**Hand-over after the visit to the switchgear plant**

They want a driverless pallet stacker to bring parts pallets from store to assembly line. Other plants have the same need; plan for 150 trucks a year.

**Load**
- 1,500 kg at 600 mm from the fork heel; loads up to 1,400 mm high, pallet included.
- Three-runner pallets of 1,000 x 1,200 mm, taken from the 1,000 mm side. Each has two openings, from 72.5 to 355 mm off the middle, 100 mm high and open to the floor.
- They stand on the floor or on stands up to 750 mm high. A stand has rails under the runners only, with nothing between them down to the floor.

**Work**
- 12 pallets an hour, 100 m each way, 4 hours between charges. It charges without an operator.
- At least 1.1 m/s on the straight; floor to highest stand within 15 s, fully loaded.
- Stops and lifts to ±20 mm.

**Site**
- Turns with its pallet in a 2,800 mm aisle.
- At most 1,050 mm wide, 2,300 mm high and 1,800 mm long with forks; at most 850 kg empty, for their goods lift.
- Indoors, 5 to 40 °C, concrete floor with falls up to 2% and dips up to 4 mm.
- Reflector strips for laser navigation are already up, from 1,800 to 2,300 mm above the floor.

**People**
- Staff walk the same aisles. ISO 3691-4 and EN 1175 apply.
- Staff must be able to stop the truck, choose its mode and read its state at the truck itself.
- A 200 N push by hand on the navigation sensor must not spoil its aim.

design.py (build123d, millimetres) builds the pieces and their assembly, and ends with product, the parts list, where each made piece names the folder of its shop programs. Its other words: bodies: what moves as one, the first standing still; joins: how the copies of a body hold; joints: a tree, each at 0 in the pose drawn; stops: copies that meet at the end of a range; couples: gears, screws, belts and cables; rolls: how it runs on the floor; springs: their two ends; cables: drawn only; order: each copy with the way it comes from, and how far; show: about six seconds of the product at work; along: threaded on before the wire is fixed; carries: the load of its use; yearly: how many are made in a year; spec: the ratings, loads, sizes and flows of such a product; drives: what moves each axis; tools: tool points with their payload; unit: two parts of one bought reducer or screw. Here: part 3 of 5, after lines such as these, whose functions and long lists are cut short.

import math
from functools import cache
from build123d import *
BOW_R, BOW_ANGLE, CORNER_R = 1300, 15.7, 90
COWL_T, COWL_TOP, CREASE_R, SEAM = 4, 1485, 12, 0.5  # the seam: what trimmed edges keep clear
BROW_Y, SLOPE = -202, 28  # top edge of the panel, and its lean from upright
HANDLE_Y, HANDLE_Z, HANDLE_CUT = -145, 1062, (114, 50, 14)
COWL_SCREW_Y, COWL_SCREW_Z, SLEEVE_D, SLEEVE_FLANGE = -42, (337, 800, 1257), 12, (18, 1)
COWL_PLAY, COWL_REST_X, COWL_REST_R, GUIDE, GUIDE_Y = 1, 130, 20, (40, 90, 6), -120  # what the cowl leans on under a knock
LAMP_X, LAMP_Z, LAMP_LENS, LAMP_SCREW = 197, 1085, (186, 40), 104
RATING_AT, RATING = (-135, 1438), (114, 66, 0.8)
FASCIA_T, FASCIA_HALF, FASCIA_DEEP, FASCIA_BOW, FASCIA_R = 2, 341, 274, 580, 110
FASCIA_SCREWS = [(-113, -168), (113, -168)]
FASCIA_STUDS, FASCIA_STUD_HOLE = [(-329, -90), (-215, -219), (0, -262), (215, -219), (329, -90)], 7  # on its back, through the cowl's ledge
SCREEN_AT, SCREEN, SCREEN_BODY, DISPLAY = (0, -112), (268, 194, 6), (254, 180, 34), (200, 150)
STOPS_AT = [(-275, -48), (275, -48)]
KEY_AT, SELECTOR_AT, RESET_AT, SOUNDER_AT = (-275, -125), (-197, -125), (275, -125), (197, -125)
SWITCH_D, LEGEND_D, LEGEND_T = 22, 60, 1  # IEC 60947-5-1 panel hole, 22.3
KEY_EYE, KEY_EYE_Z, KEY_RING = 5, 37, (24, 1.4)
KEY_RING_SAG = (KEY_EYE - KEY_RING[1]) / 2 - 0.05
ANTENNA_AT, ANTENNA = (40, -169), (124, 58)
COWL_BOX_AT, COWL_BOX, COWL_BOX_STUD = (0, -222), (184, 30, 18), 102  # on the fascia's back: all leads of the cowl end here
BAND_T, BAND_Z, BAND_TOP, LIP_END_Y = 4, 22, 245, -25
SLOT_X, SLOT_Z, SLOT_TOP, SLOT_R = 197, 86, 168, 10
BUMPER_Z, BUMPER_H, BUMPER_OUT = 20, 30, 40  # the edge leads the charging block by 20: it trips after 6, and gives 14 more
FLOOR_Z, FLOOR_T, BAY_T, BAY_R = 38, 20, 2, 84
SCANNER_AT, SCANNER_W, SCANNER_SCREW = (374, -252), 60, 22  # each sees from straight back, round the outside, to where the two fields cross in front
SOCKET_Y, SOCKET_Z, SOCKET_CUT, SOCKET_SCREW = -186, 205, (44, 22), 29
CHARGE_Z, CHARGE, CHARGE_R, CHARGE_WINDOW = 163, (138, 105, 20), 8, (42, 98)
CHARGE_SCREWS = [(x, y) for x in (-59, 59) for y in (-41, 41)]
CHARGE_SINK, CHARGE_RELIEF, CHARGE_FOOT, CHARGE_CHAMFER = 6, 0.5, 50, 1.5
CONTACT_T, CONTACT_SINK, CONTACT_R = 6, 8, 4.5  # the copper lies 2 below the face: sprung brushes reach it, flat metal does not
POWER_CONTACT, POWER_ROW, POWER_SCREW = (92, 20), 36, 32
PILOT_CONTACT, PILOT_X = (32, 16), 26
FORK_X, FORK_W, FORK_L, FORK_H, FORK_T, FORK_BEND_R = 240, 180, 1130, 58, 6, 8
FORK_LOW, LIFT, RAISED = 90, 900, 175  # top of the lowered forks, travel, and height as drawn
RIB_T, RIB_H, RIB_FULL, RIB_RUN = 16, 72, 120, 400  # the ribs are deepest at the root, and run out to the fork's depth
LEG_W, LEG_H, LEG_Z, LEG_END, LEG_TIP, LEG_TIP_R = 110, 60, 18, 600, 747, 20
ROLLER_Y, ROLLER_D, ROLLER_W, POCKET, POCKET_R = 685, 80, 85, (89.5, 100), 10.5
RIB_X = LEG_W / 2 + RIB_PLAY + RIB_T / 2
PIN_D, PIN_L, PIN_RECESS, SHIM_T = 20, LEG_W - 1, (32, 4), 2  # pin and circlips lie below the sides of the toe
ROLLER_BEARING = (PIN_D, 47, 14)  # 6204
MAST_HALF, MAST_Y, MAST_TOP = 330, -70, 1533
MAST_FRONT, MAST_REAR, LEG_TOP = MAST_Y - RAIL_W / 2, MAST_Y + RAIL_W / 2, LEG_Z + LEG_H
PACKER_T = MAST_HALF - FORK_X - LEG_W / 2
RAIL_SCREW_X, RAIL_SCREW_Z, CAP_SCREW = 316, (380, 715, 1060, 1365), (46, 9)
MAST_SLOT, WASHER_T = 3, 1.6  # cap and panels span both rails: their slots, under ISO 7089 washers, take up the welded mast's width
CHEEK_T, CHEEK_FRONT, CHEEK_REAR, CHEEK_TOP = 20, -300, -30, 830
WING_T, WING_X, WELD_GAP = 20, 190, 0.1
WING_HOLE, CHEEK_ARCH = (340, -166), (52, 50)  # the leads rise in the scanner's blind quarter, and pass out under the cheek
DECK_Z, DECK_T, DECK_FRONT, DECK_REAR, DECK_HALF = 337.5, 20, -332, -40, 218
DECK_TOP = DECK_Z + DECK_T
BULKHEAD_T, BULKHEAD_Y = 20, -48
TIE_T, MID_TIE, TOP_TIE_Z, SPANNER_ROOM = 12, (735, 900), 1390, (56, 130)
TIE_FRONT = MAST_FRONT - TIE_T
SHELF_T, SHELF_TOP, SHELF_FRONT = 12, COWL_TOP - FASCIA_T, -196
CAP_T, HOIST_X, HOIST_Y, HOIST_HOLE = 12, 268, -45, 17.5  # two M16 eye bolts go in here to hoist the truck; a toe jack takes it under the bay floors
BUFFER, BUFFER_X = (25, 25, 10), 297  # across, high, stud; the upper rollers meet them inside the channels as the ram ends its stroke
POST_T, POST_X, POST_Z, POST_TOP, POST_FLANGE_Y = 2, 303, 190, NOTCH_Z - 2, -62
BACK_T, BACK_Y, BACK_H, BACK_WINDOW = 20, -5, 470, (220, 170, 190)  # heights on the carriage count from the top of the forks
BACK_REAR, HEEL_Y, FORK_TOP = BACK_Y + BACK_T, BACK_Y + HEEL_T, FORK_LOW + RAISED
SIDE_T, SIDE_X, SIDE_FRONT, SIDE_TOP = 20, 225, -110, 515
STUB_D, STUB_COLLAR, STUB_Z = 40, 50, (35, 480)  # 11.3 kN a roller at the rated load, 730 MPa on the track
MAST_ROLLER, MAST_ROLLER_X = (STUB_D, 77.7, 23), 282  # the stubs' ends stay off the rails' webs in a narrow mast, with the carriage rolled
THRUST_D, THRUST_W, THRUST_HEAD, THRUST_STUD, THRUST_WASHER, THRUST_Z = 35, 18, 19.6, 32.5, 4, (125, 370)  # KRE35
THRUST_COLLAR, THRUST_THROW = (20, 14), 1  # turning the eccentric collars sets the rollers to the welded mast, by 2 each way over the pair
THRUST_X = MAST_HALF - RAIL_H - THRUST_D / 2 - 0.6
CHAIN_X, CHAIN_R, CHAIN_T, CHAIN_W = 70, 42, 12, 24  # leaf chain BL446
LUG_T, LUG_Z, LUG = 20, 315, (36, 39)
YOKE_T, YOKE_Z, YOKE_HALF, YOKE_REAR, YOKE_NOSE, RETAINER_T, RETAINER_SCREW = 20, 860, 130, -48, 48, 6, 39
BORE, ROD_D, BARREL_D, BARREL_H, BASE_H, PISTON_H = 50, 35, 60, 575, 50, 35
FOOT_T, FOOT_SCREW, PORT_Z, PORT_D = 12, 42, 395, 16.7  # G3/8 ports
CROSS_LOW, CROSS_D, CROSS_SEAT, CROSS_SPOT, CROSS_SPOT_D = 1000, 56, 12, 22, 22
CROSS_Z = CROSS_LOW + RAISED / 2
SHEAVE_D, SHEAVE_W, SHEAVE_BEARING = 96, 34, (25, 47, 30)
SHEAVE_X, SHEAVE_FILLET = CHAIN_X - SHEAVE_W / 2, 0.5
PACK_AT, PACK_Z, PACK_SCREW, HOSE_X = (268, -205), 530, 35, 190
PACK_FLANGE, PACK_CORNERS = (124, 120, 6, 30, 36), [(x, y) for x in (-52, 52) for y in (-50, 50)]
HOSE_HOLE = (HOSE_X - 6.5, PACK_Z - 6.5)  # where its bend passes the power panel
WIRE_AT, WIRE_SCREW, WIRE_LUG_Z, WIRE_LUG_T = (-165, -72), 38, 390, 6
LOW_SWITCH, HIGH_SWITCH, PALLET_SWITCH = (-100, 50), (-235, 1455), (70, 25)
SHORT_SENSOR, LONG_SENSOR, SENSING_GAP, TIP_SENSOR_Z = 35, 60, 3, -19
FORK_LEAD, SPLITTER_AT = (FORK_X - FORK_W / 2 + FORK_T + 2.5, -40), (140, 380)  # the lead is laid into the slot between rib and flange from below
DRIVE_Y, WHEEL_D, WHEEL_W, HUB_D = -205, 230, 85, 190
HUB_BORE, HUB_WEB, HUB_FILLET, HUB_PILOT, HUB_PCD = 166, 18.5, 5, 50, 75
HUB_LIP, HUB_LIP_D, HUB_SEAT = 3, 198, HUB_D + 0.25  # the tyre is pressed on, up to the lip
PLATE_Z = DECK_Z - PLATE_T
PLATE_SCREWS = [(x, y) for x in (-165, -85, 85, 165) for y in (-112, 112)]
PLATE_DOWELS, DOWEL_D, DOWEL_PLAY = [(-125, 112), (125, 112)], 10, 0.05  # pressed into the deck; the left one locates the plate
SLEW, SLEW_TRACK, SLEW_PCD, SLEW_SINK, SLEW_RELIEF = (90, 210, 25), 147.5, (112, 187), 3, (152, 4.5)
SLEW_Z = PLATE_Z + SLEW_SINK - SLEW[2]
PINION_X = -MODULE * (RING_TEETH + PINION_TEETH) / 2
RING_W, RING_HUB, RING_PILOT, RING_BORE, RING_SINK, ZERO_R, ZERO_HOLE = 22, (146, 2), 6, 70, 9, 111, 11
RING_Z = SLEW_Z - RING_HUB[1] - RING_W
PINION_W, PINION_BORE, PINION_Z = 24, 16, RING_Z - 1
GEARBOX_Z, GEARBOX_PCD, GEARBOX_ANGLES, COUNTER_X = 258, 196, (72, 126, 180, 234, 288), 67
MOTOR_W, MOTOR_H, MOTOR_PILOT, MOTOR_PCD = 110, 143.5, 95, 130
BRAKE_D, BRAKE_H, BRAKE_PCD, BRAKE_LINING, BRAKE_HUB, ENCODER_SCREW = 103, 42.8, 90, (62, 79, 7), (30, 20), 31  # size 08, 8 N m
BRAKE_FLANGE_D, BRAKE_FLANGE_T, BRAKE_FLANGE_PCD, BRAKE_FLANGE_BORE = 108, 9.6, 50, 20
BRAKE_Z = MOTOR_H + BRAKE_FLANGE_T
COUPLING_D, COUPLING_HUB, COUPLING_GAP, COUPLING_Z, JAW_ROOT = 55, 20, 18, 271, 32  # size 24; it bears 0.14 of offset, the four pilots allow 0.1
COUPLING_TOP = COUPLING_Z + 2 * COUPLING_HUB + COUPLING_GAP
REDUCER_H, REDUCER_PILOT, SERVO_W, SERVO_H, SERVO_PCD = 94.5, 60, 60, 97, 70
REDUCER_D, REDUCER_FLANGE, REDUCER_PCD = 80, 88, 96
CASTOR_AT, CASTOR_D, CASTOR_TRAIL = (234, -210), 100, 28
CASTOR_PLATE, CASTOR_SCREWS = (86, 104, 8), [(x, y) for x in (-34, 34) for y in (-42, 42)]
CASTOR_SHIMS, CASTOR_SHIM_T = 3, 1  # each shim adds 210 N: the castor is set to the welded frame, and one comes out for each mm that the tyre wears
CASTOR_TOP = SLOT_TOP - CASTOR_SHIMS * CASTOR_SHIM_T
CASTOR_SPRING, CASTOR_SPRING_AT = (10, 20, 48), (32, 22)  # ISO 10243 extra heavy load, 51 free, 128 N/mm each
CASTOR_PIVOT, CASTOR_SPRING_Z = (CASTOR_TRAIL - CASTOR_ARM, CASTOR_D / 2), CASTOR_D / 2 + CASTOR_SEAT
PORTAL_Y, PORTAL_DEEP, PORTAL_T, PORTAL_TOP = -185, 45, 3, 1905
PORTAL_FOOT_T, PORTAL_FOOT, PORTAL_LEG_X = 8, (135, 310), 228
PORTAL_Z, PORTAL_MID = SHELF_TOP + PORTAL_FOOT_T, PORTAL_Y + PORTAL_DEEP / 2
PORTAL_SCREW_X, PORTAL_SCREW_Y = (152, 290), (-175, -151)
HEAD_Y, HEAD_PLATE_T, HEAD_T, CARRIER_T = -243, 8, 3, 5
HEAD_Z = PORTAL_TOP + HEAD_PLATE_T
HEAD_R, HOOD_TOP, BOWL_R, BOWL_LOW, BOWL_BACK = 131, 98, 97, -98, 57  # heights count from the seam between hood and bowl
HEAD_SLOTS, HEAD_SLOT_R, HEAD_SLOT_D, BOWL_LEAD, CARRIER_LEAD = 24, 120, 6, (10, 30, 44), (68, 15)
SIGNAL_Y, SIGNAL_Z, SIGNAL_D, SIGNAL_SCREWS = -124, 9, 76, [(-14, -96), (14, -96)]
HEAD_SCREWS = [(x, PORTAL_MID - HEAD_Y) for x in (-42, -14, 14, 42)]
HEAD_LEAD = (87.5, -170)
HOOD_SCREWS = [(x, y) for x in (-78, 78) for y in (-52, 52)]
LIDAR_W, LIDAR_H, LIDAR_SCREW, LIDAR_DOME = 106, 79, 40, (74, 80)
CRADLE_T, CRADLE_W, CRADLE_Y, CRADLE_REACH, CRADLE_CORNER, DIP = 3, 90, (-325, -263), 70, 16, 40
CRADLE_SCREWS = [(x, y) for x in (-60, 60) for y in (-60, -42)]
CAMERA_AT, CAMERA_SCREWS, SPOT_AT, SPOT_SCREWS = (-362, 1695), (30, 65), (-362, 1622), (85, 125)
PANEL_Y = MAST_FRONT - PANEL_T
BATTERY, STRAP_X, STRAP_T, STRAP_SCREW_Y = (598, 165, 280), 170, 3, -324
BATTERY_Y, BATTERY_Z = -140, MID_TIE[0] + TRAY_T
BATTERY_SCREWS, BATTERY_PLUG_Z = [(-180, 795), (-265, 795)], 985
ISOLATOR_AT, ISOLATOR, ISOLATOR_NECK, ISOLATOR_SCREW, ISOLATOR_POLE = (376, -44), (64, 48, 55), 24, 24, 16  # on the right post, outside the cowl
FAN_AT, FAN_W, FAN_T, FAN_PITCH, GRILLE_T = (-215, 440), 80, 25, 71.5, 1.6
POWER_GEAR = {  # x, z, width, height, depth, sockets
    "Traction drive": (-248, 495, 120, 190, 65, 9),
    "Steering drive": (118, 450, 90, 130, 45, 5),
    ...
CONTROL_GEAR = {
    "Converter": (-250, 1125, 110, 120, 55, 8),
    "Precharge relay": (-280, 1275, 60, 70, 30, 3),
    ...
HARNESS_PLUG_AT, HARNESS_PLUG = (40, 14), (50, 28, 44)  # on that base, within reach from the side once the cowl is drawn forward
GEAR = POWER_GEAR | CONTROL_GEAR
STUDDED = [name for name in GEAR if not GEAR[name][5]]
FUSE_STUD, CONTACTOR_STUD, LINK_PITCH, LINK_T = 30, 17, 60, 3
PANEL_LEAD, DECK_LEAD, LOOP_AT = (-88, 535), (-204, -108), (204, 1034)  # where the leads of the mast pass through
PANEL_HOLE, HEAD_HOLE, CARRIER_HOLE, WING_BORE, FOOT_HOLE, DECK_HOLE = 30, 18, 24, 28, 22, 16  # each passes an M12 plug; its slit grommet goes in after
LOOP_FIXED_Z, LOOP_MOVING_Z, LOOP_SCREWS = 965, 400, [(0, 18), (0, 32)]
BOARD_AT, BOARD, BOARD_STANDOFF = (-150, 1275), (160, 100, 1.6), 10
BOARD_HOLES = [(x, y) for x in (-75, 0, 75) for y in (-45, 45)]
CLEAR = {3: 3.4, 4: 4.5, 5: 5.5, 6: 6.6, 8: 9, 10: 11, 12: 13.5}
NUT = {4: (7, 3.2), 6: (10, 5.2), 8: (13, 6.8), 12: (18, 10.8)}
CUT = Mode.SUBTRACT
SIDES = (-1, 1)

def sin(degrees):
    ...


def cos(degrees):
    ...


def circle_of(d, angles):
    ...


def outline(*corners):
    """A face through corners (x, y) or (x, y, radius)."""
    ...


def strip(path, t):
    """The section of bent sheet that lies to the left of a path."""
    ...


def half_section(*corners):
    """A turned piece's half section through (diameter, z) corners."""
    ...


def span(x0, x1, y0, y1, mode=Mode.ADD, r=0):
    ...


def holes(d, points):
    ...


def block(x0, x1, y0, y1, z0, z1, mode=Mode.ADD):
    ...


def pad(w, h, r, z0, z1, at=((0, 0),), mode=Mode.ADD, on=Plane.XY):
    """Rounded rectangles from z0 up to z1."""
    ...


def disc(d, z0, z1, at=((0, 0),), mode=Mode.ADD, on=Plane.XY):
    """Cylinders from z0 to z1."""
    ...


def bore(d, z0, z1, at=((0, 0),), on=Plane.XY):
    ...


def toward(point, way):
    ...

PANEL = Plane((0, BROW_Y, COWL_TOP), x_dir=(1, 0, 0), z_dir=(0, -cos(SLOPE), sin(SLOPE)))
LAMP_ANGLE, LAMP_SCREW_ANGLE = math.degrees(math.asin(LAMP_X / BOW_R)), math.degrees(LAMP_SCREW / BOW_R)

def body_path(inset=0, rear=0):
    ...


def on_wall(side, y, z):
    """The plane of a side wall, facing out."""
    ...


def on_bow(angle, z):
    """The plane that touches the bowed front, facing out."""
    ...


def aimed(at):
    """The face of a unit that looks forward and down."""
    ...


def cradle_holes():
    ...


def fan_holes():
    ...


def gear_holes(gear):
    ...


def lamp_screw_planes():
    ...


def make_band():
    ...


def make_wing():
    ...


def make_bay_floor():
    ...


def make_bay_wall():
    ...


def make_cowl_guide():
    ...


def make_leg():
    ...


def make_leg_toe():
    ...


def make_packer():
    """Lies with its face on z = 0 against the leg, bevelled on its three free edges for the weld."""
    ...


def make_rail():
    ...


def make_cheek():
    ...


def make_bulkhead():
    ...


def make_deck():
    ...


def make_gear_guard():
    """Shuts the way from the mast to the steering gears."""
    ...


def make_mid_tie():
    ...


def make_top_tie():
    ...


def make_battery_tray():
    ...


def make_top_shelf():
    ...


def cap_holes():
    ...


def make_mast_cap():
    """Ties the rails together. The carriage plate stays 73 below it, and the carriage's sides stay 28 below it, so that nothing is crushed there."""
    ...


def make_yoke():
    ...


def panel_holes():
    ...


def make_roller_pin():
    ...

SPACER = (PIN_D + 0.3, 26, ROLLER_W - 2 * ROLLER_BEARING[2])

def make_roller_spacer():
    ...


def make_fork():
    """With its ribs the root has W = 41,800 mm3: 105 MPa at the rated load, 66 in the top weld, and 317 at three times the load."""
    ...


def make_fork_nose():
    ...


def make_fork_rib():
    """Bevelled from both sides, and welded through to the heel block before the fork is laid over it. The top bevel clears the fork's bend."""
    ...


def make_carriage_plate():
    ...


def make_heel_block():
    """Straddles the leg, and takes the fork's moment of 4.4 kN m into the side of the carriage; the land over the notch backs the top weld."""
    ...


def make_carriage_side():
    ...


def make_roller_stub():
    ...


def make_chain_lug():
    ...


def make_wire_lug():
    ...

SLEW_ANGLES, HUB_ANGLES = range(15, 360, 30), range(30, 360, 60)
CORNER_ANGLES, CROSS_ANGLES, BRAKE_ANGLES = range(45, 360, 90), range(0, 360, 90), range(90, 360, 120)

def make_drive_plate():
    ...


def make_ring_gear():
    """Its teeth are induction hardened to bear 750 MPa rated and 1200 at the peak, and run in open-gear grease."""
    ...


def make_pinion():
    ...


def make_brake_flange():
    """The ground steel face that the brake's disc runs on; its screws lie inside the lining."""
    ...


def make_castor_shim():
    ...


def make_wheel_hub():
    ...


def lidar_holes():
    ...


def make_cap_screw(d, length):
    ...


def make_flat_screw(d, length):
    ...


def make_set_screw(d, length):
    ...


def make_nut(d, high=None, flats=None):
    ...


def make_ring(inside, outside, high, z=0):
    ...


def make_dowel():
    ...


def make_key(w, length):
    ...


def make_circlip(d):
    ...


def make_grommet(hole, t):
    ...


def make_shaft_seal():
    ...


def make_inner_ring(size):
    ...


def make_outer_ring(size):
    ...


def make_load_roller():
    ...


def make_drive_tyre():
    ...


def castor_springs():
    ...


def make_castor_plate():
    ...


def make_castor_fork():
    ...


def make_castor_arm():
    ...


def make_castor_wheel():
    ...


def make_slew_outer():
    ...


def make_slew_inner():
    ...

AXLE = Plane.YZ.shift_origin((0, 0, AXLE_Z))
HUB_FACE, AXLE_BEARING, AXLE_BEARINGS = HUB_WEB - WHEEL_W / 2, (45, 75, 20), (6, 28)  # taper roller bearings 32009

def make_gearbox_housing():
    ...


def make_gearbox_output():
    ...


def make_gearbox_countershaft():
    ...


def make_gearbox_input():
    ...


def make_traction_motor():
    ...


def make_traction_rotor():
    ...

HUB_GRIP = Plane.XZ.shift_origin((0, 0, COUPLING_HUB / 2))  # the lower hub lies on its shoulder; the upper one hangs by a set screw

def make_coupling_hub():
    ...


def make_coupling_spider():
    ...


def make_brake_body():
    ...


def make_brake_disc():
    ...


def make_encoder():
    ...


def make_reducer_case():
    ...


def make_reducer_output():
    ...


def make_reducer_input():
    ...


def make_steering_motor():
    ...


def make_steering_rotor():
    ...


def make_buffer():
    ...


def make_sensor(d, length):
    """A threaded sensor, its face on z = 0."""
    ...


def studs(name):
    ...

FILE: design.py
@cache
def make_fan_grille():
    with BuildPart() as grille:
        with BuildSketch():
            for r in range(37, 12, -6):
                Circle(r + GRILLE_T / 2)
                Circle(r - GRILLE_T / 2, mode=CUT)
            for angle in (-45, 45):
                Rectangle(FAN_PITCH / cos(45), GRILLE_T, rotation=angle)
            with Locations(*fan_holes()):
                Circle(4)
            holes(CLEAR[4], fan_holes())
        extrude(amount=GRILLE_T)
    return grille.part


@cache
def make_scanner_base():
    with BuildPart() as base:
        pad(SCANNER_W, SCANNER_W, 10, 0, 44)
        fillet(base.edges().group_by(Axis.Z)[-1], 3)
        bore(4, 0, 13, [(s * SCANNER_SCREW, 0) for s in SIDES])
    return base.part


@cache
def make_scanner_hood():
    with BuildPart() as hood:
        revolve(half_section((0, 44), (54, 44), (54, 50), (46, 52), (54, 74), (54, 80, 2), (0, 80)), Axis.Z)
    return hood.part


@cache
def make_bumper():
    with BuildPart() as bumper:
        extrude(strip(body_path(-BUMPER_OUT, LIP_END_Y), BUMPER_OUT), BUMPER_H)
        rim = [e for k in (0, -1) for e in bumper.edges().group_by(Axis.Z)[k] if e.distance_to(Plane.XY.offset(e.center().Z) * outline(*body_path())) > BUMPER_OUT - 1]
        fillet(rim, 12)
    return bumper.part


@cache
def make_pendant_socket():
    with BuildPart() as socket:
        pad(74, 34, 13, 0, 5)
        pad(SOCKET_CUT[0] - 1, SOCKET_CUT[1] - 1, 5, -22, 0)
        pad(36, 15, 7, -6, 5, mode=CUT)
        disc(6, -6, 2, [(-9, 0), (9, 0)])
        bore(CLEAR[4], 0, 5, [(s * SOCKET_SCREW, 0) for s in SIDES])
    return socket.part


@cache
def make_handle():
    w, h, r = HANDLE_CUT
    with BuildPart() as handle:
        pad(w + 14, h + 12, r + 6, 0, 2.5)
        fillet(handle.edges().group_by(Axis.Z)[-1], 1.5)
        pad(w - 0.6, h - 0.6, r, -28, 0)
        for s in SIDES:  # barbs behind the wall
            barb = outline((s * (h / 2 - 0.4), -COWL_T - 0.3), (s * (h / 2 + 0.7), -COWL_T - 0.3), (s * (h / 2 - 0.4), -COWL_T - 6))
            extrude(Plane.YZ * barb, 15, both=True)
        pad(w - 4, h - 4, r - 2, -26, 3, mode=CUT)
    return handle.part


def lamp_bosses():
    return [Plane((BOW_R * sin(a), 0, BOW_R * (cos(a) - 1)), z_dir=(sin(a), 0, cos(a))) for a in (-LAMP_SCREW_ANGLE, LAMP_SCREW_ANGLE)]


@cache
def make_lamp():
    with BuildPart() as lens:
        pad(*LAMP_LENS, LAMP_LENS[1] / 2 - 0.5, -12, 4)
        disc(2 * BOW_R + 4, -40, 40, [(0, -BOW_R)], Mode.INTERSECT, Plane.XZ)
    with BuildPart() as lamp:
        pad(2 * LAMP_SCREW + 18, LAMP_LENS[1] + 10, 12, -22, 0)
        disc(2 * (BOW_R - COWL_T), -40, 40, [(0, -BOW_R)], Mode.INTERSECT, Plane.XZ)
        add(lens.part)
        for plane in lamp_bosses():
            bore(4, -15, 0, on=plane)
    return lamp.part


@cache
def make_screen():
    with BuildPart() as screen:
        pad(*SCREEN[:2], 5, 0, SCREEN[2])
        chamfer(screen.edges().group_by(Axis.Z)[-1], 1.5)
        pad(*SCREEN_BODY[:2], 3, -SCREEN_BODY[2], 0)
        pad(DISPLAY[0] + 2.4, DISPLAY[1] + 2.4, 2, SCREEN[2] - 2, SCREEN[2], mode=CUT)
    return screen.part


@cache
def make_display():
    with BuildPart() as glass:
        pad(*DISPLAY, 1, SCREEN[2] - 2, SCREEN[2] - 0.8)
    return glass.part

@cache
def make_screen_clamp():
    with BuildPart() as clamp:
        block(0, 12, -8, 8, -24, -14)
        disc(4, -30, -FASCIA_T, [(7, 0)])
    return clamp.part


@cache
def make_switch_body():
    with BuildPart() as body:
        revolve(half_section((0, -15), (SWITCH_D, -15), (SWITCH_D, 0), (29.5, 0), (29.5, 11, 1.2), (19, 11), (19, 2), (0, 2)), Axis.Z)
    return body.part


@cache
def make_contact_block():
    with BuildPart() as contacts:
        pad(29.5, 29.5, 2, -21, -15)
        pad(9.7, 38, 1, -48, -21, [(-5, 0), (5, 0)])
    return contacts.part


@cache
def make_stop_head():
    with BuildPart() as head:
        revolve(half_section((0, 2), (18.9, 2), (18.9, 20), (40, 20, 1.5), (40, 39, 9), (0, 39)), Axis.Z)
    return head.part


def key_blank(on, blade):
    """A key of 2 thick, with its eye on the plane's origin and its blade toward -y."""
    with BuildSketch(on) as key:
        span(-4, 4, -15 - blade, -11)
        span(-12, 12, -15, 5, r=7)
        holes(KEY_EYE, [(0, 0)])
    extrude(key.sketch, 1, both=True)


def hanging(drop):
    """The upright plane of a key, so far below the eye of the one in the lock."""
    up = Vector(0, cos(SLOPE), sin(SLOPE))
    return Plane(Vector(0, 0, KEY_EYE_Z) - up * drop, x_dir=up.cross(Vector(1, 0, 0)), z_dir=(1, 0, 0))


@cache
def make_key_lock():
    with BuildPart() as lock:
        disc(18.9, 2, 13)
        key_blank(Plane.YZ.shift_origin((0, 0, KEY_EYE_Z)), 10)
    return lock.part


@cache
def make_key_ring():
    plane = hanging(KEY_RING_SAG + KEY_RING[0] / 2)
    with BuildPart() as ring:
        with Locations(Plane(plane.origin, x_dir=plane.z_dir, z_dir=plane.x_dir)):
            Torus(KEY_RING[0] / 2, KEY_RING[1] / 2)
    return ring.part


@cache
def make_spare_key():
    with BuildPart() as key:
        key_blank(hanging(2 * KEY_RING_SAG + KEY_RING[0]), 22)
    return key.part


@cache
def make_selector_knob():
    with BuildPart() as knob:
        disc(18.9, 2, 13)
        pad(7, 28, 3, 12, 27)
    return knob.part


@cache
def make_button_cap():
    with BuildPart() as cap:
        revolve(half_section((0, 2), (18.9, 2), (18.9, 15, 2), (0, 15)), Axis.Z)
    return cap.part


@cache
def make_sounder():
    with BuildPart() as sounder:
        revolve(half_section((0, -22), (12, -22), (12, 0), (16, 0), (16, 3, 1), (4, 3), (4, 1), (0, 1)), Axis.Z)
    return sounder.part


@cache
def make_antenna():
    with BuildPart() as dome:
        with BuildSketch():
            Ellipse(ANTENNA[0] / 2, ANTENNA[1] / 2)
            span(-ANTENNA[0], ANTENNA[0], -ANTENNA[1], 0, CUT)
        revolve(axis=Axis.X, revolution_arc=180)
        with BuildSketch():
            Ellipse(ANTENNA[0] / 2 + 0.5, ANTENNA[1] / 2 + 0.5)
        extrude(amount=-6)
    return dome.part


@cache
def make_lidar():
    with BuildPart() as lidar:
        pad(LIDAR_W, LIDAR_W, 16, 0, LIDAR_H)
        disc(16, -LIDAR_W / 2 - 10, -LIDAR_W / 2, [(20, 30)], on=Plane.YZ)
        bore(5, 0, 10, lidar_holes())
    return lidar.part


@cache
def make_lidar_dome():
    d, high = LIDAR_DOME
    with BuildPart() as dome:
        revolve(half_section((0, 0), (d, 0), (d, high, 8), (0, high)), Axis.Z)
    return dome.part


@cache
def make_signal_base():
    with BuildPart() as base:
        revolve(half_section((0, -14), (SIGNAL_D, -14), (SIGNAL_D, 10, 3), (62, 20), (62, 34), (54, 34), (54, 28), (0, 28)), Axis.Z)
        block(-22, 22, CARRIER_T - SIGNAL_Z, CARRIER_T - SIGNAL_Z + 4, -36, -14)  # its foot
        bore(CLEAR[5], -10, 10, [(x, SIGNAL_Y - y) for x, y in SIGNAL_SCREWS], Plane.XZ)
    return base.part


@cache
def make_signal_lens():
    with BuildPart() as lens:
        revolve(half_section((0, 28), (54, 28), (54, 34), (60, 34), (60, 74, 24), (0, 74)), Axis.Z)
    return lens.part


def side_holes(along):
    return [(s * CRADLE_W / 2, z) for s in SIDES for z in along]


@cache
def make_camera():
    with BuildPart() as camera:
        pad(CRADLE_W, 46, 8, -90, -14)
        revolve(half_section((0, -14), (44, -14), (46, 0), (38, 0), (30, -6), (0, -4)), Axis.Z)
        for x, z in side_holes(CAMERA_SCREWS):
            bore(5, x - 8, x + 8, [(0, -z)], Plane.YZ)
    return camera.part


@cache
def make_spotlight():
    with BuildPart() as spot:
        pad(CRADLE_W, 62, 14, -150, -44)
        revolve(half_section((0, -44), (62, -44), (56, -4), (0, -4)), Axis.Z)
        pad(4, 70, 1, -150, -136, [(x, 0) for x in (-32, -22, -12, 12, 22, 32)], CUT)
        for x, z in side_holes(SPOT_SCREWS):
            bore(5, x - 8, x + 8, [(0, -z)], Plane.YZ)
    return spot.part


@cache
def make_spot_lens():
    with BuildPart() as lens:
        revolve(half_section((0, -4), (52, -4), (50, 1, 2), (0, 4)), Axis.Z)
    return lens.part


# ---- Where each copy stands; of a pair, the left one comes first
UP, DOWN, FRONT, REAR, LEFT, RIGHT = (0, 0, 1), (0, 0, -1), (0, -1, 0), (0, 1, 0), (-1, 0, 0), (1, 0, 0)
HOME, OVER = Location(), Rot(0, 180, 0)


def facing(y):
    """For a piece drawn in x and z that stands in front of y."""
    return Location(Plane.XZ.offset(-y))


def beside(x):
    """For a piece drawn in y and z that stands to the right of x."""
    return Location(Plane.YZ.offset(x))


def flat_pair(z, t):
    return [Pos(0, 0, z + t) * OVER, Pos(0, 0, z)]


def spots(places, points, z=0, turn=HOME):
    return [place * Pos(x, y, z) * turn for place in places for x, y in points]


def raised(places, z, turn=HOME):
    return spots(places, [(0, 0)], z, turn)


def outward(x, y, heights):
    return [toward((s * x, y, z), (s, 0, 0)) for s in SIDES for z in heights]


def on_panel(name):
    return facing(PANEL_Y) * Pos(*GEAR[name][:2])


CARRIAGE, DRIVE, HEAD = Pos(0, 0, FORK_TOP), Pos(0, DRIVE_Y, 0), Pos(0, HEAD_Y, HEAD_Z)
MOTOR, REDUCER = DRIVE * Pos(0, 0, DECK_Z), DRIVE * Pos(PINION_X, 0, DECK_Z)
BRAKE, SERVO, HUB = MOTOR * Pos(0, 0, BRAKE_Z), REDUCER * Pos(0, 0, REDUCER_H), DRIVE * Location(AXLE) * Pos(0, 0, -WHEEL_W / 2)
CYLINDER, PACK, CHARGER = Pos(0, MAST_Y, DECK_TOP), Pos(*PACK_AT, PACK_Z), Location(on_bow(0, CHARGE_Z))
MOTOR_HUB = DRIVE * Pos(0, 0, COUPLING_TOP) * Rot(180, 0, 0)
FORKS = [CARRIAGE * Pos(s * FORK_X, HEEL_Y, 0) for s in SIDES]
ROLLERS = [toward((s * FORK_X, ROLLER_Y, ROLLER_D / 2), RIGHT) for s in SIDES]
ROLLER_BEARINGS = [at * turn * Pos(0, 0, SPACER[2] / 2) for at in ROLLERS for turn in (OVER, HOME)]
CASTORS = [Pos(s * CASTOR_AT[0], CASTOR_AT[1], 0) for s in SIDES]
MAST_ROLLERS = outward(MAST_ROLLER_X, MAST_Y, [FORK_TOP + z for z in STUB_Z])
THRUST_STUDS = spots([CARRIAGE * facing(BACK_Y)], [(s * THRUST_X, z + THRUST_THROW) for s in SIDES for z in THRUST_Z], THRUST_WASHER)
SHEAVES = outward(SHEAVE_X, MAST_Y, [CROSS_Z])
MAST_ANCHORS = [Pos(s * CHAIN_X, MAST_Y - CHAIN_R, YOKE_Z + YOKE_T) for s in SIDES]
FORK_ANCHORS = [CARRIAGE * Pos(s * CHAIN_X, MAST_Y + CHAIN_R, LUG_Z + LUG_T) for s in SIDES]
TIP_SENSORS = spots([at * facing(FORK_L - 1) for at in FORKS], [(0, TIP_SENSOR_Z)])
WIRE_END = CARRIAGE * Pos(*WIRE_AT, WIRE_LUG_Z)
SPLITTER = CARRIAGE * facing(BACK_Y) * Pos(*SPLITTER_AT)
LOOP_ENDS = [facing(MAST_FRONT) * Pos(LOOP_AT[0], LOOP_FIXED_Z) * OVER, CARRIAGE * facing(BACK_Y) * Pos(LOOP_AT[0], LOOP_MOVING_Z)]
SCANNERS = [Pos(s * SCANNER_AT[0], SCANNER_AT[1], FLOOR_Z + FLOOR_T) * Rot(0, 0, s * 45) for s in SIDES]
POWER_CONTACTS = spots([CHARGER], [(0, s * POWER_ROW) for s in SIDES], CHARGE[2] - CONTACT_SINK)
PILOT_CONTACTS = spots([CHARGER], [(s * PILOT_X, 0) for s in SIDES], CHARGE[2] - CONTACT_SINK)
LIVE_SCREWS, DEAD_SCREWS = ([(b * s * POWER_SCREW, s * POWER_ROW) for s in SIDES] for b in (1, -1))
TERMINAL_SPACER = 4  # keeps the lugs clear of the band
CHARGE_LUG_Z = CHARGE_RELIEF - NUT[6][1] - TERMINAL_SPACER
SOCKET, FAN = Location(on_wall(-1, SOCKET_Y, SOCKET_Z)), beside(-MAST_HALF - CHEEK_T - FAN_T) * Pos(*FAN_AT)
COWL_SCREWS = [Location(on_wall(s, COWL_SCREW_Y, z)) for s in SIDES for z in COWL_SCREW_Z]
STUDS = [on_panel(name) * Pos(x, z, GEAR[name][4]) for name in STUDDED for x, z in studs(name)]
LUGS = [at * Pos(0, 0, LINK_T * (1 <= k <= 4)) for k, at in enumerate(STUDS)]  # four of them lie on the copper links
MAIN_SWITCH = Pos(*ISOLATOR_AT, POST_TOP - POST_T)
IO_BOARD = facing(PANEL_Y - BOARD_STANDOFF) * Pos(*BOARD_AT)
SWITCHES = spots([Location(PANEL)], [*STOPS_AT, KEY_AT, SELECTOR_AT, RESET_AT], LEGEND_T)
SWITCH_NUTS = raised(SWITCHES, -LEGEND_T - FASCIA_T, OVER)
TOUCH, SOUNDER = Location(PANEL) * Pos(*SCREEN_AT), Location(PANEL) * Pos(*SOUNDER_AT)
JUNCTION = Location(PANEL) * Pos(*COWL_BOX_AT, -FASCIA_T) * Rot(180, 0, 0)
JUNCTION_STUDS = spots([JUNCTION], [(s * COWL_BOX_STUD, 0) for s in SIDES])
HARNESS = on_panel("Harness socket") * Pos(*HARNESS_PLUG_AT, GEAR["Harness socket"][4] + 12)
PORTAL_WALLS = [Pos(0, PORTAL_MID, 0) * Rot(0, 0, a) * facing(0) for a in (180, 0)]
FOOT_SCREWS = [[(s * x, y) for s in SIDES for y in PORTAL_SCREW_Y] for x in PORTAL_SCREW_X]
LIDAR, SIGNAL = HEAD * Pos(0, 0, CARRIER_T), HEAD * facing(SIGNAL_Y) * Pos(0, SIGNAL_Z)
HOOD_PILLAR, BOWL_PILLAR = HOOD_TOP - HEAD_T - CARRIER_T, -BOWL_LOW - HEAD_T
CAMERA, SPOT = Location(aimed(CAMERA_AT)), Location(aimed(SPOT_AT))

AT = {
    "Leg": [Pos(s * FORK_X, 0, LEG_Z) for s in SIDES],
    "Leg toe": [Pos(s * FORK_X, 0, LEG_Z) for s in SIDES],
    "Packer": [Location(Plane((s * (MAST_HALF - PACKER_T), MAST_Y, LEG_Z + LEG_H / 2), x_dir=(0, s, 0), z_dir=(s, 0, 0))) for s in SIDES],
    "Mast rail": [Pos(s * MAST_HALF, MAST_Y, LEG_TOP) * Rot(0, 0, s * 90) for s in SIDES],
    "Bulkhead": [facing(BULKHEAD_Y)],
    "Deck": [Pos(0, 0, DECK_Z)],
    "Cheek": [beside(-MAST_HALF - CHEEK_T), beside(MAST_HALF)],
    "Wing": flat_pair(SLOT_TOP, WING_T),
    "Bay floor": flat_pair(FLOOR_Z, FLOOR_T),
    "Bay wall": flat_pair(FLOOR_Z + FLOOR_T, SLOT_TOP - FLOOR_Z - FLOOR_T),
    "Gear guard": flat_pair(LEG_TOP, DECK_Z - LEG_TOP),
    "Cowl guide": [Location(on_wall(s, GUIDE_Y, SLOT_TOP + WING_T).offset(-COWL_T - COWL_PLAY - GUIDE[2])) for s in SIDES],
    "Band": [HOME],
    "Middle tie": [facing(MAST_FRONT)],
    "Top tie": [facing(MAST_FRONT)],
    "Battery tray": [Pos(0, 0, MID_TIE[0])],
    "Top shelf": [Pos(0, 0, SHELF_TOP - SHELF_T)],
    "Yoke": [Pos(0, 0, YOKE_Z)],
    "Wing grommet": [Pos(s * WING_HOLE[0], WING_HOLE[1], SLOT_TOP) for s in SIDES],
    "Deck grommet": [Pos(*DECK_LEAD, DECK_Z)],
    "Mast cap": [Pos(0, 0, MAST_TOP)],
    "Lift buffer": spots([HOME], [(s * BUFFER_X, MAST_Y) for s in SIDES], MAST_TOP, OVER),
    "Mast cap washer": spots([HOME], cap_holes(), MAST_TOP + CAP_T),
    "Mast cap screw": spots([HOME], cap_holes(), MAST_TOP + CAP_T + WASHER_T),
    "Load roller": ROLLERS,
    "Roller bearing inner ring": ROLLER_BEARINGS,
    "Roller bearing outer ring": ROLLER_BEARINGS,
    "Roller spacer": raised(ROLLERS, -SPACER[2] / 2),
    "Roller shim": raised(ROLLER_BEARINGS, ROLLER_BEARING[2]),
    "Roller pin": ROLLERS,
    "Roller pin circlip": raised(ROLLER_BEARINGS, (LEG_W - SPACER[2]) / 2 - PIN_RECESS[1] + 0.1),
    "Castor shim": [at * Pos(0, 0, CASTOR_TOP + k * CASTOR_SHIM_T) for k in reversed(range(CASTOR_SHIMS)) for at in CASTORS],
    "Castor plate": CASTORS,
    "Castor fork": CASTORS,
    "Castor arm": CASTORS,
    "Castor spring": spots(CASTORS, castor_springs(), CASTOR_SPRING_Z),
    "Castor wheel": [at * Pos(0, CASTOR_TRAIL, CASTOR_D / 2) * beside(0) for at in CASTORS],
    "Castor screw": spots(CASTORS, CASTOR_SCREWS, CASTOR_TOP - 8, OVER),
    "Drive plate": [DRIVE * Pos(0, 0, PLATE_Z)],
    "Drive plate screw": spots([DRIVE], PLATE_SCREWS, PLATE_Z, OVER),
    "Drive plate dowel": spots([DRIVE], PLATE_DOWELS, PLATE_Z + 1),
    "Slewing bearing outer ring": [DRIVE * Pos(0, 0, SLEW_Z)],
    "Slewing bearing inner ring": [DRIVE * Pos(0, 0, SLEW_Z)],
    "Slewing bearing screw": spots([DRIVE], circle_of(SLEW_PCD[1], SLEW_ANGLES), SLEW_Z + 8.6, OVER),
    "Ring gear": [DRIVE * Pos(0, 0, RING_Z)],
    "Ring gear screw": spots([DRIVE], circle_of(SLEW_PCD[0], SLEW_ANGLES), RING_Z + RING_SINK, OVER),
    "Gearbox housing": [DRIVE],
    "Gearbox input": [DRIVE],
    "Gearbox countershaft": [DRIVE * Pos(COUNTER_X, 0, 0)],
    "Gearbox output": [DRIVE * Location(AXLE)],
    "Axle bearing cone": [DRIVE * Location(AXLE) * Pos(0, 0, z) for z in AXLE_BEARINGS],
    "Axle bearing cup": [DRIVE * Location(AXLE) * Pos(0, 0, z) for z in AXLE_BEARINGS],
    "Axle seal": [DRIVE * Location(AXLE) * Pos(0, 0, -6)],
    "Gearbox screw": spots([DRIVE], circle_of(GEARBOX_PCD, GEARBOX_ANGLES), GEARBOX_Z, OVER),
    "Wheel hub": [HUB],
    "Drive tyre": [HUB],
    "Wheel screw": spots([HUB], circle_of(HUB_PCD, HUB_ANGLES), -HUB_LIP, OVER),
    "Traction motor": [MOTOR],
    "Traction rotor": [MOTOR],
    "Traction key": [MOTOR * Pos(6, 0, -18)],
    "Motor hub": [MOTOR_HUB],
    "Hub set screw": raised([MOTOR_HUB * Location(HUB_GRIP)], 19 / 2 + 16),
    "Coupling spider": [DRIVE * Pos(0, 0, COUPLING_Z + COUPLING_HUB)],
    "Gearbox hub": [DRIVE * Pos(0, 0, COUPLING_Z)],
    "Gearbox key": [DRIVE * Pos(6, 0, COUPLING_Z + COUPLING_HUB / 2)],
    "Traction motor screw": spots([MOTOR], circle_of(MOTOR_PCD, CORNER_ANGLES), 12),
    "Brake flange": [MOTOR * Pos(0, 0, MOTOR_H)],
    "Brake flange screw": spots([BRAKE], circle_of(BRAKE_FLANGE_PCD, CROSS_ANGLES)),
    "Brake body": [BRAKE],
    "Brake disc": [BRAKE],
    "Brake key": [BRAKE * Pos(4, 0, BRAKE_HUB[1] / 2)],
    "Brake screw": spots([BRAKE], circle_of(BRAKE_PCD, BRAKE_ANGLES), BRAKE_H),
    "Traction encoder": raised([BRAKE], BRAKE_H),
    "Encoder screw": spots([BRAKE], [(s * ENCODER_SCREW, 0) for s in SIDES], BRAKE_H + 3),
    "Reducer case": [REDUCER],
    "Reducer output": [REDUCER],
    "Reducer input": [REDUCER],
    "Reducer screw": spots([REDUCER], circle_of(REDUCER_PCD, CORNER_ANGLES), 10),
    "Pinion": [DRIVE * Pos(PINION_X, 0, PINION_Z)],
    "Pinion washer": [DRIVE * Pos(PINION_X, 0, PINION_Z) * OVER],
    "Pinion screw": [DRIVE * Pos(PINION_X, 0, PINION_Z - 2) * OVER],
    "Steering motor": [SERVO],
    "Steering rotor": [SERVO],
    "Steering key": [SERVO * Pos(4, 0, -19)],
    "Steering motor screw": spots([SERVO], circle_of(SERVO_PCD, CORNER_ANGLES), 7),
    "Zero switch": [DRIVE * Pos(ZERO_R, 0, RING_Z + RING_W + 1.5)],
    "Zero switch nut": [MOTOR * Pos(ZERO_R, 0, 0)],
    "Carriage plate": [CARRIAGE * facing(BACK_REAR)],
    "Heel block": [CARRIAGE * Pos(-FORK_X, 0, 0) * facing(BACK_Y) * OVER, CARRIAGE * Pos(FORK_X, 0, 0) * facing(HEEL_Y)],
    "Carriage side": [CARRIAGE * beside(x) for x in (-SIDE_X - SIDE_T, SIDE_X)],
    "Roller stub": outward(SIDE_X + SIDE_T, MAST_Y, [FORK_TOP + z for z in STUB_Z]),
    "Fork": FORKS,
    "Fork nose": FORKS,
    "Fork rib": [at * beside(s * RIB_X - RIB_T / 2) for at in FORKS for s in SIDES],
    "Chain lug": [CARRIAGE * Pos(s * CHAIN_X, 0, LUG_Z) for s in SIDES],
    "Wire lug": [CARRIAGE * Pos(WIRE_AT[0], 0, WIRE_LUG_Z)],
    "Mast roller inner ring": MAST_ROLLERS,
    "Mast roller outer ring": MAST_ROLLERS,
    "Mast roller circlip": raised(MAST_ROLLERS, MAST_ROLLER[2]),
    "Thrust roller stud": THRUST_STUDS,
    "Thrust roller ring": raised(THRUST_STUDS, (THRUST_HEAD - THRUST_W) / 2),
    "Thrust roller washer": spots(THRUST_STUDS, [(0, -THRUST_THROW)], -THRUST_WASHER),
    "Thrust roller nut": raised(THRUST_STUDS, -THRUST_WASHER - BACK_T, OVER),
    "Fork tip sensor": TIP_SENSORS,
    "Fork tip nut": raised(TIP_SENSORS, FORK_T - 1),
    "Pallet switch": [CARRIAGE * facing(BACK_REAR - 1) * Pos(*PALLET_SWITCH)],
    "Pallet switch nut": [CARRIAGE * facing(BACK_Y) * Pos(*PALLET_SWITCH)],
    "Splitter": [SPLITTER],
    "Splitter screw": spots([SPLITTER], [(0, s * 20) for s in SIDES], 22),
    "Moving loop bracket": LOOP_ENDS[1:],
    "Moving loop screw": spots(LOOP_ENDS[1:], LOOP_SCREWS, 3),
    "Cylinder barrel": [CYLINDER],
    "Cylinder rod": raised([CYLINDER], RAISED / 2),
    "Cylinder screw": spots([CYLINDER], [(s * FOOT_SCREW, 0) for s in SIDES], FOOT_T),
    "Burst valve": [Location(Plane((32, MAST_Y, PORT_Z), x_dir=UP, z_dir=RIGHT))],
    "Retainer": [facing(MAST_Y + BARREL_D / 2 + RETAINER_T) * Pos(0, YOKE_Z + YOKE_T / 2)],
    "Retainer screw": [toward((s * RETAINER_SCREW, MAST_Y + BARREL_D / 2 + RETAINER_T, YOKE_Z + YOKE_T / 2), REAR) for s in SIDES],
    "Crosshead": [beside(0) * Pos(MAST_Y, CROSS_Z)],
    "Crosshead screw": [Pos(0, MAST_Y, CROSS_Z + CROSS_SPOT)],
    "Chain wheel": SHEAVES,
    "Chain wheel inner ring": SHEAVES,
    "Chain wheel outer ring": SHEAVES,
    "Chain wheel circlip": raised(SHEAVES, SHEAVE_BEARING[2]),
    "Bore circlip": SHEAVES,
    "Mast anchor": MAST_ANCHORS,
    "Mast anchor nut": MAST_ANCHORS + raised(MAST_ANCHORS, -YOKE_T, OVER),
    "Carriage anchor": FORK_ANCHORS,
    "Carriage anchor nut": FORK_ANCHORS + raised(FORK_ANCHORS, -LUG_T, OVER),
    "Valve block": [PACK],
    "Pump motor": [PACK],
    "Oil tank": [PACK],
    "Tie screw": spots([PACK], PACK_CORNERS, PACK_FLANGE[-1]),
    "Hose elbow": [Location(Plane((PACK_AT[0] - 62, PACK_AT[1] - 15, PACK_Z), x_dir=DOWN, z_dir=LEFT))],
    "Power pack screw": spots([beside(MAST_HALF + CHEEK_T)], [(PACK_AT[1] + s * PACK_SCREW, PACK_Z) for s in SIDES]),
    "Height encoder": [Pos(*WIRE_AT, DECK_TOP)],
    "Height encoder screw": spots([Pos(*WIRE_AT, DECK_TOP)], [(s * WIRE_SCREW, 0) for s in SIDES], 4),
    "Wire end": [WIRE_END],
    "Wire end nut": raised([WIRE_END], WIRE_LUG_T),
    "Low switch": [facing(BACK_Y - SENSING_GAP) * Pos(*LOW_SWITCH)],
    "Low switch nut": [facing(BULKHEAD_Y) * Pos(*LOW_SWITCH) * OVER],
    "High switch": [facing(SIDE_FRONT - SENSING_GAP) * Pos(*HIGH_SWITCH)],
    "High switch nut": [facing(TIE_FRONT) * Pos(*HIGH_SWITCH)],
    "Power panel": [facing(MAST_FRONT)],
    "Control panel": [facing(MAST_FRONT)],
    "Panel washer": spots([facing(PANEL_Y)], panel_holes()),
    "Panel screw": spots([facing(PANEL_Y)], panel_holes(), WASHER_T),
    "Panel grommet": spots([facing(MAST_FRONT)], [HOSE_HOLE, PANEL_LEAD]),
    "Loop grommet": [facing(MAST_FRONT) * Pos(*LOOP_AT)],
    "Fixed loop bracket": LOOP_ENDS[:1],
    "Fixed loop screw": spots(LOOP_ENDS[:1], LOOP_SCREWS, 3),
    **{name: [on_panel(name)] for name in GEAR},
    "Power gear screw": spots([facing(PANEL_Y)], gear_holes(POWER_GEAR), 3),
    "Control gear screw": spots([facing(PANEL_Y)], gear_holes(CONTROL_GEAR), 3),
    "Copper link": [STUDS[k] * Pos(LINK_PITCH / 2, 0, 0) for k in (1, 3)],
    "Cable lug": [at for k, at in enumerate(LUGS) if k not in (2, 4)],
    "Converter fuse": LUGS[2:3],
    "Steering fuse": LUGS[4:5],
    "Stud washer": raised(LUGS, LINK_T),
    "Stud nut": raised(LUGS, LINK_T + 0.5),
    "Stud boot": LUGS,
    "Standoff": spots([IO_BOARD], BOARD_HOLES, -BOARD_STANDOFF),
    "IO board": [IO_BOARD],
    "Board screw": spots([IO_BOARD], BOARD_HOLES, BOARD[2]),
    "Battery": [Pos(0, 0, BATTERY_Z)],
    "Battery strap": [Pos(s * STRAP_X, 0, BATTERY_Z) for s in SIDES],
    "Strap screw": [Pos(s * STRAP_X, STRAP_SCREW_Y, BATTERY_Z + STRAP_T) for s in SIDES],
    "Battery screw": spots([beside(MAST_HALF + CHEEK_T)], BATTERY_SCREWS),
    "Fan": [FAN],
    "Fan grille": [FAN * OVER],
    "Fan screw": spots([FAN], fan_holes(), -GRILLE_T, OVER),
    "Scanner base": SCANNERS,
    "Scanner hood": SCANNERS,
    "Scanner screw": spots(SCANNERS, [(s * SCANNER_SCREW, 0) for s in SIDES], -FLOOR_T, OVER),
    "Bumper": [Pos(0, 0, BUMPER_Z)],
    "Charging block": [CHARGER],
    "Charging block screw": spots([CHARGER], CHARGE_SCREWS, CHARGE[2] - CHARGE_SINK),
    "Power contact": POWER_CONTACTS,
    "Pilot contact": PILOT_CONTACTS,
    "Terminal screw": spots([CHARGER], LIVE_SCREWS, CHARGE[2] - CONTACT_SINK + CONTACT_T),
    "Contact screw": spots([CHARGER], DEAD_SCREWS, CHARGE[2] - CONTACT_SINK + CONTACT_T),
    "Contact nut": spots([CHARGER], LIVE_SCREWS + DEAD_SCREWS, CHARGE_RELIEF, OVER),
    "Terminal spacer": spots([CHARGER], LIVE_SCREWS, CHARGE_LUG_Z + TERMINAL_SPACER, OVER),
    "Charging lug": spots([CHARGER], LIVE_SCREWS, CHARGE_LUG_Z, Rot(180, 0, 0)),
    "Terminal nut": spots([CHARGER], LIVE_SCREWS, CHARGE_LUG_Z - LINK_T, OVER),
    "Pilot screw": raised(PILOT_CONTACTS, CONTACT_T),
    "Pilot nut": spots([CHARGER], [(s * PILOT_X, 0) for s in SIDES], CHARGE_RELIEF, OVER),
    "Pendant socket": [SOCKET],
    "Socket screw": spots([SOCKET], [(s * SOCKET_SCREW, 0) for s in SIDES], 5),
    "Left post": [HOME],
    "Right post": [HOME],
    "Post screw": spots([facing(MAST_REAR + POST_T)], [(s * RAIL_SCREW_X, z) for s in SIDES for z in RAIL_SCREW_Z], 0, OVER),
    "Clinch nut": raised(COWL_SCREWS, -COWL_T - POST_T, OVER),
    "Isolator body": [MAIN_SWITCH],
    "Isolator key": [MAIN_SWITCH],
    "Isolator screw": spots([MAIN_SWITCH], [(s * ISOLATOR_SCREW, 0) for s in SIDES], POST_T),
    "Cowl": [HOME],
    "Cowl sleeve": COWL_SCREWS,
    "Cowl screw": raised(COWL_SCREWS, SLEEVE_FLANGE[1]),
    "Handle": [Location(on_wall(s, HANDLE_Y, HANDLE_Z)) for s in SIDES],
    "Front lamp": [Location(on_bow(s * LAMP_ANGLE, LAMP_Z)) for s in SIDES],
    "Lamp screw": [Location(plane) for plane in lamp_screw_planes()],
    "Rating plate": [Location(on_wall(-1, *RATING_AT))],
    "Fascia": [HOME],
    "Fascia screw": spots([HOME], FASCIA_SCREWS, COWL_TOP),
    "Fascia stud": spots([Location(PANEL)], FASCIA_STUDS, -FASCIA_T) + raised(JUNCTION_STUDS, 0, OVER),
    "Fascia washer": spots([Location(PANEL)], FASCIA_STUDS, -COWL_T, OVER),
    "Fascia nut": spots([Location(PANEL)], FASCIA_STUDS, -COWL_T - 1.6, OVER),
    "Cowl box": [JUNCTION],
    "Cowl box washer": raised(JUNCTION_STUDS, 3),
    "Cowl box nut": raised(JUNCTION_STUDS, 3 + 1.6),
    "Harness plug": [HARNESS],
    "Touchscreen": [TOUCH],
    "Display": [TOUCH],
    "Screen clamp": [TOUCH * Rot(0, 0, a) * Pos(SCREEN_BODY[0] / 2, s * 50, 0) for a in (180, 0) for s in SIDES],
    "Legend disc": raised(SWITCHES, -LEGEND_T),
    "Stop button body": SWITCHES[:2],
    "Stop button head": SWITCHES[:2],
    "Key switch body": SWITCHES[2:3],
    "Key": SWITCHES[2:3],
    "Key ring": SWITCHES[2:3],
    "Spare key": SWITCHES[2:3],
    "Selector body": SWITCHES[3:4],
    "Selector knob": SWITCHES[3:4],
    "Reset button body": SWITCHES[4:],

    "Reset button cap": SWITCHES[4:],
    "Switch nut": SWITCH_NUTS,
    "Stop button contacts": SWITCHES[:2],
    "Key switch contacts": SWITCHES[2:3],
    "Selector contacts": SWITCHES[3:4],
    "Reset button contacts": SWITCHES[4:],
    "Sounder": [SOUNDER],
    "Sounder nut": raised([SOUNDER], -FASCIA_T, OVER),
    "Antenna": [Pos(*ANTENNA_AT, COWL_TOP + 6)],
    "Portal face": [facing(PORTAL_Y + PORTAL_T), facing(PORTAL_Y + PORTAL_DEEP)],
    "Portal side": PORTAL_WALLS,
    "Portal arch": PORTAL_WALLS[1:],
    "Portal crotch": PORTAL_WALLS[1:],
    "Portal foot": flat_pair(SHELF_TOP, PORTAL_FOOT_T),
    "Head plate": [Pos(0, 0, PORTAL_TOP)],
    "Portal screw": spots([HOME], FOOT_SCREWS[1], PORTAL_Z),
    "Portal bolt": spots([HOME], FOOT_SCREWS[0], SHELF_TOP - SHELF_T, OVER),
    "Dome nut": spots([HOME], FOOT_SCREWS[0], PORTAL_Z),
    "Portal grommet": [Pos(s * PORTAL_LEG_X, HEAD_LEAD[1], SHELF_TOP - SHELF_T) for s in SIDES],
    "Head carrier": [HEAD],
    "Head screw": spots([LIDAR], HEAD_SCREWS),
    "Head grommet": [Pos(s * HEAD_LEAD[0], HEAD_LEAD[1], PORTAL_TOP) for s in SIDES],
    "Carrier grommet": spots([HEAD], [CARRIER_LEAD]),
    "Lidar": [LIDAR],
    "Lidar dome": raised([LIDAR], LIDAR_H),
    "Lidar screw": spots([HEAD], lidar_holes(), 0, OVER),
    "Hood pillar": spots([LIDAR], HOOD_SCREWS),
    "Head hood": [HEAD],
    "Hood screw": spots([HEAD], HOOD_SCREWS, HOOD_TOP),
    "Signal lamp base": [SIGNAL],
    "Signal lamp lens": [SIGNAL],
    "Signal lamp screw": spots([LIDAR], SIGNAL_SCREWS, 4),
    "Bowl pillar": spots([HEAD], CRADLE_SCREWS, 0, OVER),
    "Head bowl": [HEAD],
    "Left cradle": [HOME],
    "Right cradle": [HOME],
    "Cradle screw": spots([HEAD], CRADLE_SCREWS, BOWL_LOW - CRADLE_T, OVER),
    "Obstacle camera": [CAMERA],
    "Spotlight": [SPOT],
    "Spotlight lens": [SPOT],
    "Pivot screw": [toward((s * (CRADLE_W / 2 + CRADLE_T), y, z), (s, 0, 0)) for s in SIDES for y, z in cradle_holes()],
}

if __name__ == "__main__":
    assembly = Compound(children=[
        *[at * make_leg() for at in AT["Leg"]],  # Leg
        *[at * make_leg_toe() for at in AT["Leg toe"]],  # Leg toe
        *[at * make_packer() for at in AT["Packer"]],  # Packer
        *[at * make_rail() for at in AT["Mast rail"]],  # Mast rail
        *[at * make_bulkhead() for at in AT["Bulkhead"]],  # Bulkhead
        *[at * make_deck() for at in AT["Deck"]],  # Deck
        *[at * make_cheek() for at in AT["Cheek"]],  # Cheek
        *[at * make_wing() for at in AT["Wing"]],  # Wing
        *[at * make_bay_floor() for at in AT["Bay floor"]],  # Bay floor
        *[at * make_bay_wall() for at in AT["Bay wall"]],  # Bay wall
        *[at * make_gear_guard() for at in AT["Gear guard"]],  # Gear guard
        *[at * make_cowl_guide() for at in AT["Cowl guide"]],  # Cowl guide
        *[at * make_band() for at in AT["Band"]],  # Band
        *[at * make_mid_tie() for at in AT["Middle tie"]],  # Middle tie
        *[at * make_top_tie() for at in AT["Top tie"]],  # Top tie
        *[at * make_battery_tray() for at in AT["Battery tray"]],  # Battery tray
        *[at * make_top_shelf() for at in AT["Top shelf"]],  # Top shelf
        *[at * make_yoke() for at in AT["Yoke"]],  # Yoke
        *[at * make_grommet(WING_BORE, WING_T) for at in AT["Wing grommet"]],  # Wing grommet
        *[at * make_grommet(DECK_HOLE, DECK_T) for at in AT["Deck grommet"]],  # Deck grommet
        *[at * make_mast_cap() for at in AT["Mast cap"]],  # Mast cap
        *[at * make_buffer() for at in AT["Lift buffer"]],  # Lift buffer
        *[at * make_ring(8.4, 16, WASHER_T) for at in AT["Mast cap washer"]],  # Mast cap washer
        *[at * make_cap_screw(8, 25) for at in AT["Mast cap screw"]],  # Mast cap screw
        *[at * make_load_roller() for at in AT["Load roller"]],  # Load roller
        *[at * make_inner_ring(ROLLER_BEARING) for at in AT["Roller bearing inner ring"]],  # Roller bearing inner ring
        *[at * make_outer_ring(ROLLER_BEARING) for at in AT["Roller bearing outer ring"]],  # Roller bearing outer ring
        *[at * make_roller_spacer() for at in AT["Roller spacer"]],  # Roller spacer
        *[at * make_ring(PIN_D + 0.1, 28, SHIM_T) for at in AT["Roller shim"]],  # Roller shim
        *[at * make_roller_pin() for at in AT["Roller pin"]],  # Roller pin
        *[at * make_circlip(20) for at in AT["Roller pin circlip"]],  # Roller pin circlip
        *[at * make_castor_shim() for at in AT["Castor shim"]],  # Castor shim
        *[at * make_castor_plate() for at in AT["Castor plate"]],  # Castor plate
        *[at * make_castor_fork() for at in AT["Castor fork"]],  # Castor fork
        *[at * make_castor_arm() for at in AT["Castor arm"]],  # Castor arm
        *[at * make_ring(*CASTOR_SPRING) for at in AT["Castor spring"]],  # Castor spring
        *[at * make_castor_wheel() for at in AT["Castor wheel"]],  # Castor wheel
        *[at * make_cap_screw(8, 25) for at in AT["Castor screw"]],  # Castor screw
        *[at * make_drive_plate() for at in AT["Drive plate"]],  # Drive plate
        *[at * make_cap_screw(12, 30) for at in AT["Drive plate screw"]],  # Drive plate screw
        *[at * make_dowel() for at in AT["Drive plate dowel"]],  # Drive plate dowel
        *[at * make_slew_outer() for at in AT["Slewing bearing outer ring"]],  # Slewing bearing outer ring
        *[at * make_slew_inner() for at in AT["Slewing bearing inner ring"]],  # Slewing bearing inner ring
        *[at * make_cap_screw(8, 25) for at in AT["Slewing bearing screw"]],  # Slewing bearing screw
        *[at * make_ring_gear() for at in AT["Ring gear"]],  # Ring gear
        *[at * make_cap_screw(8, 30) for at in AT["Ring gear screw"]],  # Ring gear screw
        *[at * make_gearbox_housing() for at in AT["Gearbox housing"]],  # Gearbox housing
        *[at * make_gearbox_input() for at in AT["Gearbox input"]],  # Gearbox input
        *[at * make_gearbox_countershaft() for at in AT["Gearbox countershaft"]],  # Gearbox countershaft
        *[at * make_gearbox_output() for at in AT["Gearbox output"]],  # Gearbox output
        *[at * make_inner_ring(AXLE_BEARING) for at in AT["Axle bearing cone"]],  # Axle bearing cone
        *[at * make_outer_ring(AXLE_BEARING) for at in AT["Axle bearing cup"]],  # Axle bearing cup
        *[at * make_shaft_seal() for at in AT["Axle seal"]],  # Axle seal
        *[at * make_cap_screw(10, 35) for at in AT["Gearbox screw"]],  # Gearbox screw
        *[at * make_wheel_hub() for at in AT["Wheel hub"]],  # Wheel hub
        *[at * make_drive_tyre() for at in AT["Drive tyre"]],  # Drive tyre
        *[at * make_cap_screw(10, 35) for at in AT["Wheel screw"]],  # Wheel screw
        *[at * make_traction_motor() for at in AT["Traction motor"]],  # Traction motor
        *[at * make_traction_rotor() for at in AT["Traction rotor"]],  # Traction rotor
        *[at * make_key(6, 25) for at in AT["Traction key"]],  # Traction key
        *[at * make_coupling_hub() for at in AT["Motor hub"]],  # Motor hub
        *[at * make_set_screw(5, 16) for at in AT["Hub set screw"]],  # Hub set screw
        *[at * make_coupling_spider() for at in AT["Coupling spider"]],  # Coupling spider
        *[at * make_coupling_hub() for at in AT["Gearbox hub"]],  # Gearbox hub
        *[at * make_key(6, 18) for at in AT["Gearbox key"]],  # Gearbox key
        *[at * make_cap_screw(8, 20) for at in AT["Traction motor screw"]],  # Traction motor screw
        *[at * make_brake_flange() for at in AT["Brake flange"]],  # Brake flange
        *[at * make_flat_screw(5, 20) for at in AT["Brake flange screw"]],  # Brake flange screw
        *[at * make_brake_body() for at in AT["Brake body"]],  # Brake body
        *[at * make_brake_disc() for at in AT["Brake disc"]],  # Brake disc
        *[at * make_key(5, 16) for at in AT["Brake key"]],  # Brake key
        *[at * make_cap_screw(5, 50) for at in AT["Brake screw"]],  # Brake screw
        *[at * make_encoder() for at in AT["Traction encoder"]],  # Traction encoder
        *[at * make_cap_screw(4, 10) for at in AT["Encoder screw"]],  # Encoder screw
        *[at * make_reducer_case() for at in AT["Reducer case"]],  # Reducer case
        *[at * make_reducer_output() for at in AT["Reducer output"]],  # Reducer output
        *[at * make_reducer_input() for at in AT["Reducer input"]],  # Reducer input
        *[at * make_cap_screw(6, 20) for at in AT["Reducer screw"]],  # Reducer screw
        *[at * make_pinion() for at in AT["Pinion"]],  # Pinion
        *[at * make_ring(6.6, 22, 2) for at in AT["Pinion washer"]],  # Pinion washer
        *[at * make_cap_screw(6, 16) for at in AT["Pinion screw"]],  # Pinion screw
        *[at * make_steering_motor() for at in AT["Steering motor"]],  # Steering motor
        *[at * make_steering_rotor() for at in AT["Steering rotor"]],  # Steering rotor
        *[at * make_key(5, 16) for at in AT["Steering key"]],  # Steering key
        *[at * make_cap_screw(5, 16) for at in AT["Steering motor screw"]],  # Steering motor screw
        *[at * make_sensor(8, LONG_SENSOR) for at in AT["Zero switch"]],  # Zero switch
        *[at * make_nut(8, 4) for at in AT["Zero switch nut"]],  # Zero switch nut
        *[at * make_carriage_plate() for at in AT["Carriage plate"]],  # Carriage plate
        *[at * make_heel_block() for at in AT["Heel block"]],  # Heel block
        *[at * make_carriage_side() for at in AT["Carriage side"]],  # Carriage side
        *[at * make_roller_stub() for at in AT["Roller stub"]],  # Roller stub
        *[at * make_fork() for at in AT["Fork"]],  # Fork
        *[at * make_fork_nose() for at in AT["Fork nose"]],  # Fork nose
        *[at * make_fork_rib() for at in AT["Fork rib"]],  # Fork rib
        *[at * make_chain_lug() for at in AT["Chain lug"]],  # Chain lug
        *[at * make_wire_lug() for at in AT["Wire lug"]],  # Wire lug
